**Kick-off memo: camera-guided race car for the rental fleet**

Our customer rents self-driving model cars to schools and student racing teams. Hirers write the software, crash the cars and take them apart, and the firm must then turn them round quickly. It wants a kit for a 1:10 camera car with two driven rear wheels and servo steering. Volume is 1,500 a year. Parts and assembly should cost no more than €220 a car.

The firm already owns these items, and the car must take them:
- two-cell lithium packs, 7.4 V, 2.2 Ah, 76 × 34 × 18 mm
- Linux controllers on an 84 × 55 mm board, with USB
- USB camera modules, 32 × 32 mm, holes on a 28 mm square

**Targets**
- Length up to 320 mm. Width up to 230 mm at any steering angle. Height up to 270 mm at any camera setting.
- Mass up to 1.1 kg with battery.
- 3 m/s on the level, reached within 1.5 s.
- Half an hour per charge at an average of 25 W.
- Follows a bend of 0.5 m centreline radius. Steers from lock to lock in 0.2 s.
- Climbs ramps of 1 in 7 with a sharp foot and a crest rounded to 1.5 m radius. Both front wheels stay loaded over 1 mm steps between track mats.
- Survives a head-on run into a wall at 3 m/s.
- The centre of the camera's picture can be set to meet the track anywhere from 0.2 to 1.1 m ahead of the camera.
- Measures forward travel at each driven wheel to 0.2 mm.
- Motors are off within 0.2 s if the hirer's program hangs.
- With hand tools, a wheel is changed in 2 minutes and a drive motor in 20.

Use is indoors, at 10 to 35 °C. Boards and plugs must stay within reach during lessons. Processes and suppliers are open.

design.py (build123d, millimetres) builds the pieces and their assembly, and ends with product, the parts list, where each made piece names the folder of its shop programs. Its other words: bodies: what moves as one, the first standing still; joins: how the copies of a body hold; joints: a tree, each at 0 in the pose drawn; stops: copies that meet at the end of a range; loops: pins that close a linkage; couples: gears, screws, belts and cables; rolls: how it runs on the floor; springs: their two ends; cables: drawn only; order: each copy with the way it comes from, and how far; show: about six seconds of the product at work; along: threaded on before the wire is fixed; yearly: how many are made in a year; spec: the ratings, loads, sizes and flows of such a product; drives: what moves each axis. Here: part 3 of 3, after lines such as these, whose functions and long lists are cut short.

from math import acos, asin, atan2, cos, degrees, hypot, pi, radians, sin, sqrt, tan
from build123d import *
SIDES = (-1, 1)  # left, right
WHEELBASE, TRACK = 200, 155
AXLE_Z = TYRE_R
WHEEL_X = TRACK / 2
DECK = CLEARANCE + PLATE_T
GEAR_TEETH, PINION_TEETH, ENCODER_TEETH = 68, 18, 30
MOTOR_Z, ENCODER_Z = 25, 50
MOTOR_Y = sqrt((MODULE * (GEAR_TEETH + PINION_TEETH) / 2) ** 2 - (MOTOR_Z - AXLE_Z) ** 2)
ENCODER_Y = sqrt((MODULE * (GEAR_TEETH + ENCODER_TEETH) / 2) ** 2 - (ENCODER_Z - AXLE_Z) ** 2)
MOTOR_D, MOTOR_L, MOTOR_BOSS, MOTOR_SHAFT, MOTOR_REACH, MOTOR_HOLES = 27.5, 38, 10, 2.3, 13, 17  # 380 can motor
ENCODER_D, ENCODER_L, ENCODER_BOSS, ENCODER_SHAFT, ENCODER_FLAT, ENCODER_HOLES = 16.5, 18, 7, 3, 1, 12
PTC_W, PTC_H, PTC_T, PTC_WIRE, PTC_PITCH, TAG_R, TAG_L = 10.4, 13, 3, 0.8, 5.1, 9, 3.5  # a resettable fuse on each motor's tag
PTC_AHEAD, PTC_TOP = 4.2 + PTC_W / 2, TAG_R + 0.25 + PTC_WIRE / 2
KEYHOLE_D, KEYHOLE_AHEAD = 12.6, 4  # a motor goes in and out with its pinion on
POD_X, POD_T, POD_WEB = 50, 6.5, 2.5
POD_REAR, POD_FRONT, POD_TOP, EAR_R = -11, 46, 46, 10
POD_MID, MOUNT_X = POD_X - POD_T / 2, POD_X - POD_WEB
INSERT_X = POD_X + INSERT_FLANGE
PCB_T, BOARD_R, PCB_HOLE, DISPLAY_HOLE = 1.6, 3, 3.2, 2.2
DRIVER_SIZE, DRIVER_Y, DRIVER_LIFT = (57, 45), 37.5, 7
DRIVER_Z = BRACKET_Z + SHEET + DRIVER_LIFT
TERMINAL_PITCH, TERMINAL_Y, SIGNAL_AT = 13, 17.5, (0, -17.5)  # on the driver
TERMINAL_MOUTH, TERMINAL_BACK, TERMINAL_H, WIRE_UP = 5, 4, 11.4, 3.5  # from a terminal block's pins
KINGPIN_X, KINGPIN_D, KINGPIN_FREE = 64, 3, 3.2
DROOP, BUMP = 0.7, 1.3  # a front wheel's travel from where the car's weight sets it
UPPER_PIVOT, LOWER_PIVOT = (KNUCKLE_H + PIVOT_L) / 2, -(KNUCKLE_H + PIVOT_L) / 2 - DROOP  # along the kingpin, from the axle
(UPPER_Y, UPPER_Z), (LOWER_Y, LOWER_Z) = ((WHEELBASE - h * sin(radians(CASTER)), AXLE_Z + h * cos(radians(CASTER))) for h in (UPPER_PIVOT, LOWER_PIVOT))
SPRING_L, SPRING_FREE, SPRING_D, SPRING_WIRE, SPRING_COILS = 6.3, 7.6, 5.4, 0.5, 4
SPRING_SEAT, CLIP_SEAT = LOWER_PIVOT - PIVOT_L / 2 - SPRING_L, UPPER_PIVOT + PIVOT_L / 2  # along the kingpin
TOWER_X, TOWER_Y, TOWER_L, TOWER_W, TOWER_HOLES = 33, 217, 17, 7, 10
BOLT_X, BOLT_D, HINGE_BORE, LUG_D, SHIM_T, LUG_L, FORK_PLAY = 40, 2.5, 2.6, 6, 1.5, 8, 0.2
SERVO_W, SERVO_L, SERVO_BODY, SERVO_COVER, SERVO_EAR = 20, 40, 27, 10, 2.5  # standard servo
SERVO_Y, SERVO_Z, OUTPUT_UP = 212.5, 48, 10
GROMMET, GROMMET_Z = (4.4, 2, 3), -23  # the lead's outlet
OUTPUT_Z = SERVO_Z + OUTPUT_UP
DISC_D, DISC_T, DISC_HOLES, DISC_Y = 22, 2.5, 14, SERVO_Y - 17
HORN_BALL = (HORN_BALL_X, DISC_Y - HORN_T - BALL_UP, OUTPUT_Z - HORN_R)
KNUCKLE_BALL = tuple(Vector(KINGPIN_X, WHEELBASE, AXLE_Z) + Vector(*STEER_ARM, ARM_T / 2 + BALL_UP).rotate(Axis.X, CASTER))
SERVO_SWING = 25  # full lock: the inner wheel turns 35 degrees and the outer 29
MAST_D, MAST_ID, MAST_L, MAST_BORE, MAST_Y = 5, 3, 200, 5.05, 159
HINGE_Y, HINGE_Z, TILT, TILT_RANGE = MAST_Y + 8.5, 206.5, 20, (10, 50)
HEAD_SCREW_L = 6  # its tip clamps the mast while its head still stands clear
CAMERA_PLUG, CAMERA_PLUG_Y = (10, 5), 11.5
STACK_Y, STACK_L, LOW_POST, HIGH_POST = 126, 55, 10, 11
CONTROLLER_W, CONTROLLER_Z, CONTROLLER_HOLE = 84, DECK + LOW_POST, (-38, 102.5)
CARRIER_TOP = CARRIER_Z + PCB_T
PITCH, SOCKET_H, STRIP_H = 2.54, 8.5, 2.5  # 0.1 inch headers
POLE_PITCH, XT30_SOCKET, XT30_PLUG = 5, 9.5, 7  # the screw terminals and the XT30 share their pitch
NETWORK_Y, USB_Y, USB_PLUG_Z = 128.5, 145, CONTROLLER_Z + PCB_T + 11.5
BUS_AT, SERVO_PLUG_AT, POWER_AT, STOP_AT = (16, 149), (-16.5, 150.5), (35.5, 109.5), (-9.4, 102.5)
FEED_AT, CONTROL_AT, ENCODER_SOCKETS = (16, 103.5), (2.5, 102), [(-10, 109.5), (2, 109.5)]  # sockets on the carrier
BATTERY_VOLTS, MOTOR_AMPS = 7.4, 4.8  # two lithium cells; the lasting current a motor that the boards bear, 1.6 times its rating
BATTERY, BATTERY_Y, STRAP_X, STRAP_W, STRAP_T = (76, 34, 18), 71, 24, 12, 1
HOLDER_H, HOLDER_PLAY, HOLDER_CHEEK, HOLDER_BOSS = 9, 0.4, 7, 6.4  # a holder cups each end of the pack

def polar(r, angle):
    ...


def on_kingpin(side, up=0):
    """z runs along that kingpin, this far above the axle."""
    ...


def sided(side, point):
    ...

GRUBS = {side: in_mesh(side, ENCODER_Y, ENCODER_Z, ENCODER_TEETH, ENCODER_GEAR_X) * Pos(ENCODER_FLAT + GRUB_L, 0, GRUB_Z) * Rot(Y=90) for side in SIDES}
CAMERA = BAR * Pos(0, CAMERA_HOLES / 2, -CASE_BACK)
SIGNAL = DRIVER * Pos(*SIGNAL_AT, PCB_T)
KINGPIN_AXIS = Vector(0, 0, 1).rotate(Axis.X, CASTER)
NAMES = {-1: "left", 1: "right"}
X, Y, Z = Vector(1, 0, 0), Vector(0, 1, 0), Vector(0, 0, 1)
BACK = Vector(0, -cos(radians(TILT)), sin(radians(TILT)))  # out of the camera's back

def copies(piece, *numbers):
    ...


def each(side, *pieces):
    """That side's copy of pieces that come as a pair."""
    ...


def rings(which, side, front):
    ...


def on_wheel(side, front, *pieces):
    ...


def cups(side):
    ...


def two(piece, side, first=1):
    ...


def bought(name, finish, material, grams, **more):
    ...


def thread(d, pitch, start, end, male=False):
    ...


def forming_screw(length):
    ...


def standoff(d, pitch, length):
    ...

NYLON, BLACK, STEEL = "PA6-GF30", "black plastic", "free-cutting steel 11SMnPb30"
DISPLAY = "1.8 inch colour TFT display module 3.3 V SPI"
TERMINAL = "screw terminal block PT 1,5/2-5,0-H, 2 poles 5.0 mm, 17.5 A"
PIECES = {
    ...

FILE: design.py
    "Display board": bought(DISPLAY, "#1e5a8c plastic", "FR4", 6),
    "Display panel": bought(DISPLAY, "white plastic", "PC", 7),
    "Display ribbon": bought(DISPLAY, "#e08c1e plastic", "PET", 0.1),
    "Display header": bought(DISPLAY, "yellow plastic", "PA6", 0.5),
    "Bus socket": bought("pin socket 2x10 2.54 mm", BLACK, "PBT", 1.5),
    "Display socket": bought("pin socket 1x8 2.54 mm", BLACK, "PBT", 0.6),
    "Servo header": bought("pin header 1x3 2.54 mm", "red plastic", "PBT", 0.2),
    "Stop header": bought("pin header 1x3 2.54 mm", "yellow plastic", "PBT", 0.2),
    "Servo plug": bought("servo plug 3 poles 2.54 mm", BLACK, "PA6", 0.4),
    "Power socket": bought("XT30 connector, board half, 15 A, 30 A peak", "#f0b400 plastic", "PA6", 1),
    "Power plug": bought("XT30 connector, lead half, 15 A, 30 A peak", "#f0b400 plastic", "PA6", 1.2),
    "Feed terminal": bought(TERMINAL, BLACK, "PA6", 2),
    "Motor terminal": bought(TERMINAL, "#1478e6 plastic", "PA6", 2),
    "Supply terminal": bought(TERMINAL, "#dc1e28 plastic", "PA6", 2),
    "Signal socket": bought("JST PH socket 6 poles 2.0 mm, side entry", "white plastic", "PA6", 0.5),
    "Control plug": bought("JST PH plug 6 poles 2.0 mm", "white plastic", "PA6", 0.3),
    "Control socket": bought("JST PH connector 6 poles 2.0 mm, top entry", "white plastic", "PA6", 0.6),
    "Encoder socket": bought("JST PH connector 4 poles 2.0 mm, top entry", "white plastic", "PA6", 0.4),
    "Battery": bought("lithium polymer battery 2S 7.4 V 2.2 Ah with protection and thermistor", "#28467d plastic", "lithium cell", 105),
    "Battery strap": bought("hook-and-loop strap 12 x 170", "black fabric", "fabric", 1.6),
    "Lower standoff": bought("brass standoff M3x10, female-female", "brass", "brass", 1, threads=standoff(3, 0.5, LOW_POST)),
    "Upper standoff": bought("brass standoff M3x11, male-female", "brass", "brass", 1.6, threads=[thread(3, 0.5, [0, 0, HIGH_POST], [0, 0, HIGH_POST - 6]), thread(3, 0.5, [0, 0, 0], [0, 0, -5], True)]),
    "Display standoff": bought("nylon standoff M2x11, female-female", BLACK, "PA6", 0.1, threads=standoff(2, 0.4, SOCKET_H + STRIP_H)),
    "Driver spacer": bought("nylon spacer 3.2x7x7", BLACK, "PA6", 0.25),
    "Pod screw": forming_screw(10), "Holder screw": forming_screw(10), "Frame screw": forming_screw(20), "Tower screw": forming_screw(25),
    "Case screw": {"bought": "TAPPING 2.2x9.5", "finish": "blackened steel"},
    "Head screw": bought(f"pan head thread-forming screw M2.5x{HEAD_SCREW_L}", "zinc steel", "steel", 0.4, threads=[thread(2.5, -0.45, [0, 0, 0], [0, 0, -HEAD_SCREW_L], True)]),
    **{name: {"bought": standard} for name, standard in {
        "Tapping screw": "TAPPING 2.9x9.5", "Small tapping screw": "TAPPING 2.2x6.5", "Deck screw": "ISO10642 M3x6", "Screw M2x6": "ISO7045 M2x6",
        "Screw M2.5x5": "ISO7045 M2.5x5", "Screw M3x5": "ISO7045 M3x5", "Driver screw": "ISO7045 M3x16", "Camera screw": "ISO7045 M2x20",
        "Tilt screw": "ISO7045 M2.5x16", "Arm bolt": "ISO4762 M2.5x40", "Set screw": "ISO4026 M2.5x3", "Gear set screw": "ISO4026 M2x4", "Wheel nut": "ISO10511 M4", "Lock nut": "ISO10511 M2.5",
        "Lock nut M3": "ISO10511 M3", "Camera nut": "ISO10511 M2", "E-clip": "DIN6799 2.3"}.items()}}

BODIES = {
    "chassis": ["Chassis plate-1"],
    "horn": ["Servo output-1", "Servo disc-1", "Horn-1", "Screw M3x5-1", *copies("Screw M2.5x5", 5, 6), *copies("Horn ball stud", 1, 2), *copies("Lock nut M3", 3, 4)],
    "camera": ["Camera bar-1", "Tilt screw-1", "Lock nut-3", "Camera back-1", "Camera front-1", "Camera module-1", "Camera plug-1",
               *copies("Case screw", 1, 2), *copies("Camera screw", 1, 2), *copies("Camera nut", 1, 2)]}
JOINS = [["Bumper-1", "Bulkhead-1", "glue"], ["Network socket-1", "Controller-1", "solder"], ["USB socket-1", "Controller-1", "solder"],
         ["USB plug-1", "USB socket-1", "press"], ["Servo plug-1", "Servo header-1", "press"], ["Power plug-1", "Power socket-1", "press"], ["Control plug-1", "Signal socket-1", "press"],
         *[[part, "Driver board-1", "solder"] for part in ("Supply terminal-1", *copies("Motor terminal", 1, 2), "Signal socket-1")],
         *[[part, "Carrier board-1", "solder"] for part in ("Bus socket-1", "Display socket-1", "Servo header-1", "Stop header-1", "Power socket-1", "Feed terminal-1", "Control socket-1", *copies("Encoder socket", 1, 2))],
         *[[strap, "Battery-1", "tie"] for strap in copies("Battery strap", 1, 2)]]
JOINTS = [
    {"name": "steering", "type": "hinge", "on": "chassis", "moves": "horn", "at": [0, DISC_Y, OUTPUT_Z], "axis": Y, "range": [-SERVO_SWING, SERVO_SWING]},
    {"name": "camera tilt", "type": "hinge", "on": "chassis", "moves": "camera", "at": [0, HINGE_Y, HINGE_Z], "axis": -X, "range": [t - TILT for t in TILT_RANGE],
     "holds_by": ["Camera bar-1", "Mast head-1"]}]
DRIVES = [{"joint": "steering", "by": ["Servo-1", "Servo output-1"], "rated": 0.3, "peak": 0.6, "speed": 375}]
STOPS = [{"joint": "camera tilt", "at": t - TILT, "between": ["Camera bar-1", "Mast head-1"]} for t in TILT_RANGE]
COUPLES, LOOPS, SPRINGS = [], [], []
for side, name in NAMES.items():
    lower_ball, upper_ball = two("Pivot ball", side)
    BODIES |= {
        f"{name} rear wheel": each(side, "Half axle", "Drive hub", "Wheel gear", "Rear rim") + rings("inner", side, 0) + on_wheel(side, 0, "Bearing spacer", "Tyre", "Tyre foam", "Wheel nut"),
        f"{name} rotor": each(side, "Motor rotor", "Pinion"),
        f"{name} encoder": each(side, "Encoder shaft", "Encoder gear", "Gear set screw"),
        f"{name} knuckle": each(side, "Knuckle", "Stub axle", "Kingpin", "Set screw", "E-clip", "Knuckle ball stud", "Lock nut M3") + [upper_ball] + rings("inner", side, 1) + on_wheel(side, 1, "Bearing spacer", "Wheel nut"),
        f"{name} upper arm": each(side, "Upper arm", "Arm bolt", "Lock nut") + two("Caster shim", side),
        f"{name} front wheel": each(side, "Front rim") + rings("outer", side, 1) + on_wheel(side, 1, "Tyre", "Tyre foam"),
        f"{name} tie rod": each(side, "Tie rod") + cups(side)}
    JOINS += [[*each(side, *pair), how] for *pair, how in (("Pinion", "Motor rotor", "press"), ("Knuckle", "Stub axle", "overmould"), ("Motor protector", "Motor", "solder"))]
    JOINS += [[shim, *each(side, "Arm bolt"), "snap"] for shim in two("Caster shim", side)]
    for front, seat, rim in ((0, "Axle insert", "Rear rim"), (1, "Front rim", "Front rim")):
        JOINS += [[ring, *each(side, seat), "press"] for ring in rings("outer", side, front)] + [[*on_wheel(side, front, "Tyre"), *each(side, rim), "glue"]]
    hinge = lambda body, on, x, y, z: {"name": f"{name} {body}", "type": "hinge", "on": on, "moves": f"{name} {body}", "at": [side * x, y, z], "axis": -X}
    JOINTS += [
        hinge("rear wheel", "chassis", INSERT_X, 0, AXLE_Z), hinge("rotor", "chassis", MOUNT_X, MOTOR_Y, MOTOR_Z), hinge("encoder", "chassis", MOUNT_X, ENCODER_Y, ENCODER_Z),
        {"name": f"{name} kingpin", "type": "turn-slide", "on": "chassis", "moves": f"{name} knuckle", "at": [side * KINGPIN_X, WHEELBASE, AXLE_Z], "axis": KINGPIN_AXIS, "range": {"slide": [-DROOP, BUMP]}},
        {"name": f"{name} upper arm", "type": "hinge", "on": "chassis", "moves": f"{name} upper arm", "at": [side * BOLT_X, TOWER_Y, UPPER_Z], "axis": -side * Y},
        hinge("front wheel", f"{name} knuckle", WHEEL_X, WHEELBASE, AXLE_Z),
        {"name": f"{name} tie rod", "type": "ball", "on": "horn", "moves": f"{name} tie rod", "at": sided(side, HORN_BALL), "axis": (sided(side, KNUCKLE_BALL) - sided(side, HORN_BALL)).normalized()}]
    LOOPS += [{"type": "ball", "between": [f"{name} tie rod", f"{name} knuckle"], "at": sided(side, KNUCKLE_BALL), "axis": KINGPIN_AXIS},
              {"type": "ball", "between": [f"{name} upper arm", f"{name} knuckle"], "at": on_kingpin(side, UPPER_PIVOT).position, "axis": KINGPIN_AXIS}]
    COUPLES += [{"follows": f"{name} {body}", "drive": f"{name} rear wheel", "ratio": -GEAR_TEETH / teeth, "between": each(side, gear, "Wheel gear")}
                for body, gear, teeth in (("rotor", "Pinion", PINION_TEETH), ("encoder", "Encoder gear", ENCODER_TEETH))]
    SPRINGS += [{"copy": each(side, "Kingpin spring")[0], "from": [f"{name} knuckle", on_kingpin(side, SPRING_SEAT).position], "to": ["chassis", on_kingpin(side, SPRING_SEAT + SPRING_L).position]}]
    STOPS += [{"joint": f"{name} kingpin.slide", "at": at, "between": [*each(side, piece), lower_ball]} for at, piece in ((-DROOP, "Knuckle"), (BUMP, "Kingpin"))]
    JOINS += [[cups(side)[0], *each(side, "Horn ball stud"), "snap"], [lower_ball, *each(side, "Lower arm"), "snap"]]
    # 11 mN m through 68:18; the peak is at the driver's 10 A limit, and the speed is the racing pace of 3 m/s
    DRIVES += [{"joint": f"{name} rear wheel", "by": each(side, "Motor", "Motor rotor"), "rated": 0.04, "peak": 0.14, "speed": 5400}]


def put(names, way=None, travel=30):
    return {"put": [names] if isinstance(names, str) else names, **({} if way is None else {"from": way, "travel": travel})}


def group(name, *steps):
    return {"group": name, "steps": list(steps)}


def bearing_steps(side, front):
    """The outboard bearing goes in to its shoulder, then the inboard one to the spacer; punch and anvil bear on both rings."""
    inside, outside = zip(rings("outer", side, front), rings("inner", side, front))
    return put(list(outside), side * X, 20), put(on_wheel(side, front, "Bearing spacer"), -side * X), put(list(inside), -side * X, 20)


def tyre_steps(side, front):
    return put(on_wheel(side, front, "Tyre foam"), side * X), put(on_wheel(side, front, "Tyre"), side * X)


# Screws in metal threads are set with thread locker, and every nut has a nylon ring.
ORDER = [put("Chassis plate-1")]
for side, name in NAMES.items():
    out, one = side * X, lambda *pieces: each(side, *pieces)
    ORDER += [
        group(f"{name} motor", put(one("Motor", "Motor rotor")), put(one("Pinion"), out, 15), put(one("Motor protector"), -out, 10)),
        group(f"{name} drive", put(f"{name.title()} pod side-1"), put(one("Axle insert"), out), put(one("Small tapping screw"), out, 12), *bearing_steps(side, 0),
              put(one("Half axle"), -out, 75), put(one("Drive hub"), out, 35),
              put(one("Encoder", "Encoder shaft"), -out), put(two("Screw M2x6", side), out, 15), put(one("Encoder gear"), out, 15), put(one("Gear set screw"), Plane(GRUBS[side]).z_dir, 6),
              put(f"@{name} motor") | {"path": [-out * (POD_T - POD_WEB + 0.3), Y * KEYHOLE_AHEAD, -out * 20]},
              put(one("Wheel gear"), out), put(two("Screw M2.5x5", side), out, 25)),  # the motor is screwed fast with its mesh set
        put(f"@{name} drive", Z, 60), put(two("Pod screw", side), -Z, 15)]
ORDER += [
    put("Rear brace-1", -Y), put(copies("Tapping screw", 1, 2), -Y, 15), put("Front brace-1", Y), put(copies("Tapping screw", 3, 4), Y, 15),
    *[put(each(side, "Battery holder"), side * X, 25) for side in SIDES], put(copies("Holder screw", 1, 2, 3, 4), -Z, 15), put("Bulkhead-1", Z), put("Bumper-1", Y)]
for side, name in NAMES.items():
    out, one, (lower_ball, upper_ball) = side * X, lambda *pieces: each(side, *pieces), two("Pivot ball", side)
    ORDER += [
        group(f"{name} lower arm", put(one("Lower arm")), put(lower_ball, KINGPIN_AXIS, 8)), put(f"@{name} lower arm", Z), put(one("Arm tower"), Z), put(two("Tower screw", side), -Z),
        group(f"{name} upper arm", put(one("Upper arm")), put(upper_ball, KINGPIN_AXIS, 8)), put(f"@{name} upper arm", Z),
        put(one("Arm bolt"), -Y, 45), put(one("Lock nut"), Y, 12), put(two("Caster shim", side), Z, 8),
        group(f"{name} knuckle", put(one("Stub axle")), put(one("Knuckle"), -out, 15), put(one("Knuckle ball stud"), KINGPIN_AXIS, 12), put(one("Lock nut M3"), -KINGPIN_AXIS, 8)), put(f"@{name} knuckle", out),
        group(f"{name} kingpin", put(one("Kingpin")), put(one("Kingpin spring"), KINGPIN_AXIS, 40)), put(f"@{name} kingpin", -KINGPIN_AXIS, 40),
        put(one("E-clip"), X.cross(KINGPIN_AXIS), 8), put(one("Set screw"), -out, 8)]

ORDER += [
    group("horn", put("Horn-1"), put(copies("Horn ball stud", 1, 2), -Y, 10), put(copies("Lock nut M3", 3, 4), Y, 8)),
    group("servo", put("Servo frame-1"), put(["Servo-1", "Servo output-1"], -Y, 40), put(copies("Tapping screw", 7, 8, 9, 10), -Y, 20), put("Servo disc-1", -Y, 10), put("Screw M3x5-1", -Y, 10),
          put("@horn", -Y, 10), put(copies("Screw M2.5x5", 5, 6), -Y, 10)),
    put("@servo", Z, 60), put(copies("Frame screw", 1, 2), -Z, 25), put(copies("Tapping screw", 5, 6), Z, 15)]
for side, name in NAMES.items():
    along = (sided(side, KNUCKLE_BALL) - sided(side, HORN_BALL)).normalized()
    ORDER += [group(f"{name} tie rod", put(each(side, "Tie rod")), put(cups(side)[0], -along, 12), put(cups(side)[1], along, 12)),
              put(f"@{name} tie rod", -Y, 12) | {"turn": {"at": sided(side, HORN_BALL), "axis": Y, "angle": -10 * side}}]
ORDER += [
    put("Mast foot-1", Z), put(copies("Lower standoff", 1, 2, 3, 4, 5), Z), put(copies("Deck screw", *range(1, 8)), -Z, 10), put("Mast-1", Z), put(copies("Set screw", 3, 4), X, 8),
    put(["Controller-1", "Network socket-1", "USB socket-1", "Controller header-1"], Z), put(copies("Upper standoff", 1, 2, 3, 4), Z, 15), put("Screw M3x5-2", Z, 10),
    group("carrier", put("Carrier board-1"), put("Bus socket-1", -Z, 10),
          put(["Display socket-1", "Servo header-1", "Stop header-1", "Power socket-1", "Feed terminal-1", "Control socket-1", *copies("Encoder socket", 1, 2), *copies("Display standoff", 1, 2)], Z, 15),
          put(copies("Screw M2x6", 5, 6), -Z, 10)),
    put("@carrier", Z), put(copies("Screw M3x5", 3, 4, 5, 6), Z, 20), put(["Display board-1", "Display panel-1", "Display ribbon-1", "Display header-1"], Z), put(copies("Screw M2x6", 7, 8), Z, 12),
    group("driver", put("Driver board-1"), put(["Supply terminal-1", "Signal socket-1", *copies("Motor terminal", 1, 2)], Z, 15)),
    group("bracket", put("Rear bracket-1"), put(copies("Driver spacer", 1, 2, 3, 4), Z, 10), put("@driver", Z), put(copies("Driver screw", 1, 2, 3, 4), Z, 20), put(copies("Lock nut M3", 5, 6, 7, 8), -Z, 10)),
    put("@bracket", Z), put(copies("Small tapping screw", 3, 4), -Y, 12), put(copies("Tapping screw", 11, 12), Z, 15),
    put("Mast head-1", Z, 15), put("Head screw-1", -Y, 8), put("Camera bar-1", -BACK, 15), put("Tilt screw-1", -X, 25), put("Lock nut-3", X, 10),
    group("camera", put("Camera front-1"), put(["Camera module-1", "Camera plug-1"], BACK), put("Camera back-1", BACK, 15), put(copies("Case screw", 1, 2), BACK, 12)),
    put("@camera", -BACK, 20), put(copies("Camera screw", 1, 2), -BACK, 25), put(copies("Camera nut", 1, 2), BACK, 10),
    put("Battery-1") | {"path": [Z * (HOLDER_H + 0.5), X * 120]}, {"put": copies("Battery strap", 1, 2), "in_place": "threaded"},
    put("Control plug-1", -Y, 8), put("USB plug-1", -X, 15), put(["Servo plug-1", "Power plug-1"], Z, 15)]
for side, name in NAMES.items():
    for front, end in enumerate(("rear", "front")):
        ORDER += [group(f"{name} {end} wheel", put(each(side, f"{end.title()} rim")), *tyre_steps(side, front), *(bearing_steps(side, 1) if front else ())),
                  put(f"@{name} {end} wheel", side * X, 35), put(on_wheel(side, front, "Wheel nut"), side * X, 25)]


def cable(d, finish, *stations):
    """A cable through (point, direction) on the chassis, or (body, point, direction)."""
    return {"d": d, "finish": finish, "through": [[*(s[:-2] or ["chassis"]), Vector(s[-2]), Vector(s[-1]).normalized()] for s in stations]}


def wound(r, z, angle, turns, pitch):
    """Stations at each quarter turn of a lead that winds down the mast."""
    spots = [(angle + 90 * k, z - pitch * k / 4) for k in range(round(4 * turns) + 1)]
    return [((polar(r, a)[0], MAST_Y + polar(r, a)[1], h), (*polar(r, a + 90), -pitch / (2 * pi))) for a, h in spots]


def battery_tab(y):
    return BATTERY[0] / 2 - 3, BATTERY_Y + y, DECK + BATTERY[2]


def power_pole(side):
    return (POWER_AT[0] + side * POLE_PITCH / 2, POWER_AT[1], CARRIER_TOP + XT30_SOCKET + XT30_PLUG), -Z


def terminal_mouth(x):
    return (x, DRIVER_Y + TERMINAL_Y + TERMINAL_MOUTH, DRIVER_Z + PCB_T + WIRE_UP), -Y


def motor_lead(side, pole):
    """From the lower tag, or from the protector on the upper one, under the front brace and over the battery to the driver."""
    x, end = side * (8 + 2 * pole), side * (TERMINAL_PITCH + pole * POLE_PITCH / 2)
    tag = (side * (MOUNT_X - MOTOR_L - TAG_L), MOTOR_Y, MOTOR_Z - TAG_R), (-0.4 * side, 1, 0.1)
    leg = (side * (MOUNT_X - MOTOR_L - PTC_T / 2), MOTOR_Y + PTC_AHEAD + PTC_PITCH / 2, MOTOR_Z + PTC_TOP), (0.2 * side, 1, -0.8)
    rising = [((x, POD_FRONT, 28.5), Y), ((x, POD_FRONT + 6, 34.5), Z), ((x + side, POD_FRONT + 12, 42), Y), ((end, 70, 52), Z), terminal_mouth(end)]
    return cable(1.8, "black rubber", *([leg] if pole > 0 else [tag, ((side * 4, 37, 19.5), (0, 1, 0.7))]), *rising)


def control_wire(k):
    """One core of the control lead: it curls down from its plug and runs forward under the driver."""
    x, (_, y, z), curl = 2 * k - 5, (SIGNAL * Pos(0, -5.8, 2.4)).position, 4
    return cable(1.1, "white plastic", ((x, y, z), -Y), ((x, y - curl, z - curl), -Z), ((x, y, z - 2 * curl), Y), ((0.6 * x, 60, z - 2 * curl), Y), ((CONTROL_AT[0] + 0.8 * x, 95, 49), (0, 1, -0.3)),
                 ((CONTROL_AT[0] + x, CONTROL_AT[1], CARRIER_TOP + 8), -Z))


# Rails: 7.4 V from the battery through the XT30 plug, the 15 A fuse and the main switch on the carrier to the driver (1.5 mm2), which blocks a reversed feed.
#        The bridges' 10 A limits draw 17.5 A at 3 m/s, for the second of a launch; the fuse is rated no higher than any plug, terminal or wire in that rail.
#        Behind a further 5 A fuse: 5 V, 1.5 A, converter on the carrier, for the controller and by USB the camera; 6 V, 2 A, second converter, for the servo;
#        3.3 V, 0.15 A, regulator on the carrier, for display, encoders and watchdog.
# Motors: one H-bridge each on the driver, motor leads (0.75 mm2) to the blue terminals; PWM and direction by the control lead, whose ground goes through 100 ohms.
#         A PTC in series with each holds the motor's rated 3 A while the end cap that it lies on is under 70 C, and opens at stall.
# Encoders: counter inputs of the controller, by the encoder leads. Servo: PWM output, by its own lead. Camera: USB.
# Stop: the main switch cuts every rail through two MOSFETs. A watchdog on the carrier keeps the bridges awake only while the program toggles a pin:
#       they sleep 0.1 s after it hangs or stops (track or radio link lost, stall, flat cells), or at once when the yellow header's middle pin is grounded.
WIND_R, WIND_PITCH = 3.9, 12.4
SHEATH_END = "camera", (CAMERA * Pos(9.5, 2.5, 13)).position, (0.25, -0.4, -1)  # where the camera lead's four cores fan out to their plug
CABLES = [
    *[cable(0.8, colour, ("camera", (CAMERA * Pos(2 * k - 3, CAMERA_PLUG_Y, 8.6)).position, BACK), ("camera", (CAMERA * Pos(k + 3, 9.5 - 0.5 * k, 13 - 0.4 * k)).position, (1, -0.2, -0.7)), SHEATH_END)
      for k, colour in enumerate(("black plastic", "green plastic", "white plastic", "red plastic"))],
    cable(2.6, "black rubber", SHEATH_END, ((9, MAST_Y + 1, 204), (-0.3, -0.3, -1)),
          *wound(WIND_R, 192, 66, 0.75, 32), *wound(WIND_R, 163, 66, 9, WIND_PITCH), ((-14, MAST_Y + 5, 44), (-1, 0, -0.3)), ((-42, MAST_Y - 2.5, 43.5), (-1, -0.2, 0.1)),
          ((-64, USB_Y + 6.5, 46), (-1, -0.25, 0)), ((-73.5, USB_Y + 2.5, 39), (0, -0.3, -1)), ((-CONTROLLER_W / 2 - 23.5, USB_Y, USB_PLUG_Z), X)),
    *[cable(1.2, colour, ((k * 1.25, SERVO_Y - GROMMET_Z, SERVO_Z + SERVO_L / 2 + GROMMET[1]), Z), ((k * 1.25, 228, 81.5 - k * 0.6), (0, -1, 0.15)), ((-3, 180, 89 - k * 1.25), (-0.1, -1, 0.1)),
            *wound(4.6, 91.7 - k * 1.25, 200, 2.5, WIND_PITCH), ((-3, MAST_Y + 7, 62 - k * 1.25), (-1, -0.3, 0.5)), ((-12 + k * 0.9, MAST_Y - 1, 66 - k * 1.25), (-1, -1, -0.3)),
            ((SERVO_PLUG_AT[0] + k * PITCH, SERVO_PLUG_AT[1], CARRIER_TOP + STRIP_H + 14), -Z))
      for k, colour in ((-1, "white plastic"), (0, "red plastic"), (1, "black plastic"))],
    cable(3.2, "red rubber", (battery_tab(5), Z), ((45, 80, 44), X), ((55, 80, 44), X), ((63.5, 85.5, 50), (0, 1, 1)), ((56, 93, 55), (-1, 0.9, 0.3)),
          ((46, 102.5, 58.5), (-1, 0.9, 0.1)), power_pole(1)),
    cable(2.6, "black rubber", (battery_tab(-1), Z), ((46, 74, 41), (1, 0.1, 0)), ((57.5, 80, 40.5), (0.3, 1, 0.2)), ((55.5, 90, 49), (-0.2, 1, 0.7)), ((51, 104, 58.5), (-0.5, 1, 0.5)),
          ((41, 111, 61.5), (-1, 0.1, -0.2)), power_pole(-1)),
    *[cable(2.8, colour, ((FEED_AT[0] + k * POLE_PITCH / 2, FEED_AT[1] - TERMINAL_MOUTH, CARRIER_TOP + WIRE_UP), -Y), ((13 + k * POLE_PITCH / 2, 87, 47.5), (-0.2, -0.1, 1)), ((4 + k * POLE_PITCH / 2, 75, 62), (-0.4, -1, 0.2)), terminal_mouth(k * POLE_PITCH / 2))
      for k, colour in ((-1, "black rubber"), (1, "red rubber"))],
    *[motor_lead(s, k) for s in SIDES for k in SIDES],
    *[cable(2, "black rubber", ((s * 38, ENCODER_Y + ENCODER_D / 2, ENCODER_Z), Y), ((s * 39, 52, 52), Y), ((s * 26, 82, 46), (-s, 1, -0.1)), ((x + s * 5, y - 6.5, 50), (-0.8 * s, 1, -0.2)), ((x, y, CARRIER_TOP + 8), -Z))
      for s, (x, y) in zip(SIDES, ENCODER_SOCKETS)],
    *[control_wire(k) for k in range(6)]]

product = {
    "name": "Smart car competition kit, wheeled camera robot",
    "yearly": 1500,
    "pieces": PIECES,
    "bodies": BODIES,
    "joins": JOINS,
    "joints": JOINTS,
    "loops": LOOPS,
    "couples": COUPLES,
    "springs": SPRINGS,
    "stops": STOPS,
    "drives": DRIVES,
    "rolls": {"along": Y, "wheels": [[f"{name} {end} wheel", *on_wheel(side, front, "Tyre")] for front, end in enumerate(("rear", "front")) for side, name in NAMES.items()]},
    "cables": CABLES,
    "order": ORDER,
    "show": [{"light": True, "seconds": 0.5}, {"move": {"camera tilt": 15}, "seconds": 1}, {"move": {"roll": 250, "steering": 22}, "seconds": 1.5}, {"move": {"roll": 550, "steering": -22}, "seconds": 2},
             {"move": {"roll": 800, "steering": 0}, "seconds": 1.5}],
    "spec": {"grams": 950, "size": [185, 296, 234], "volts": BATTERY_VOLTS, "watts": 25, "run_hours": 0.5}}
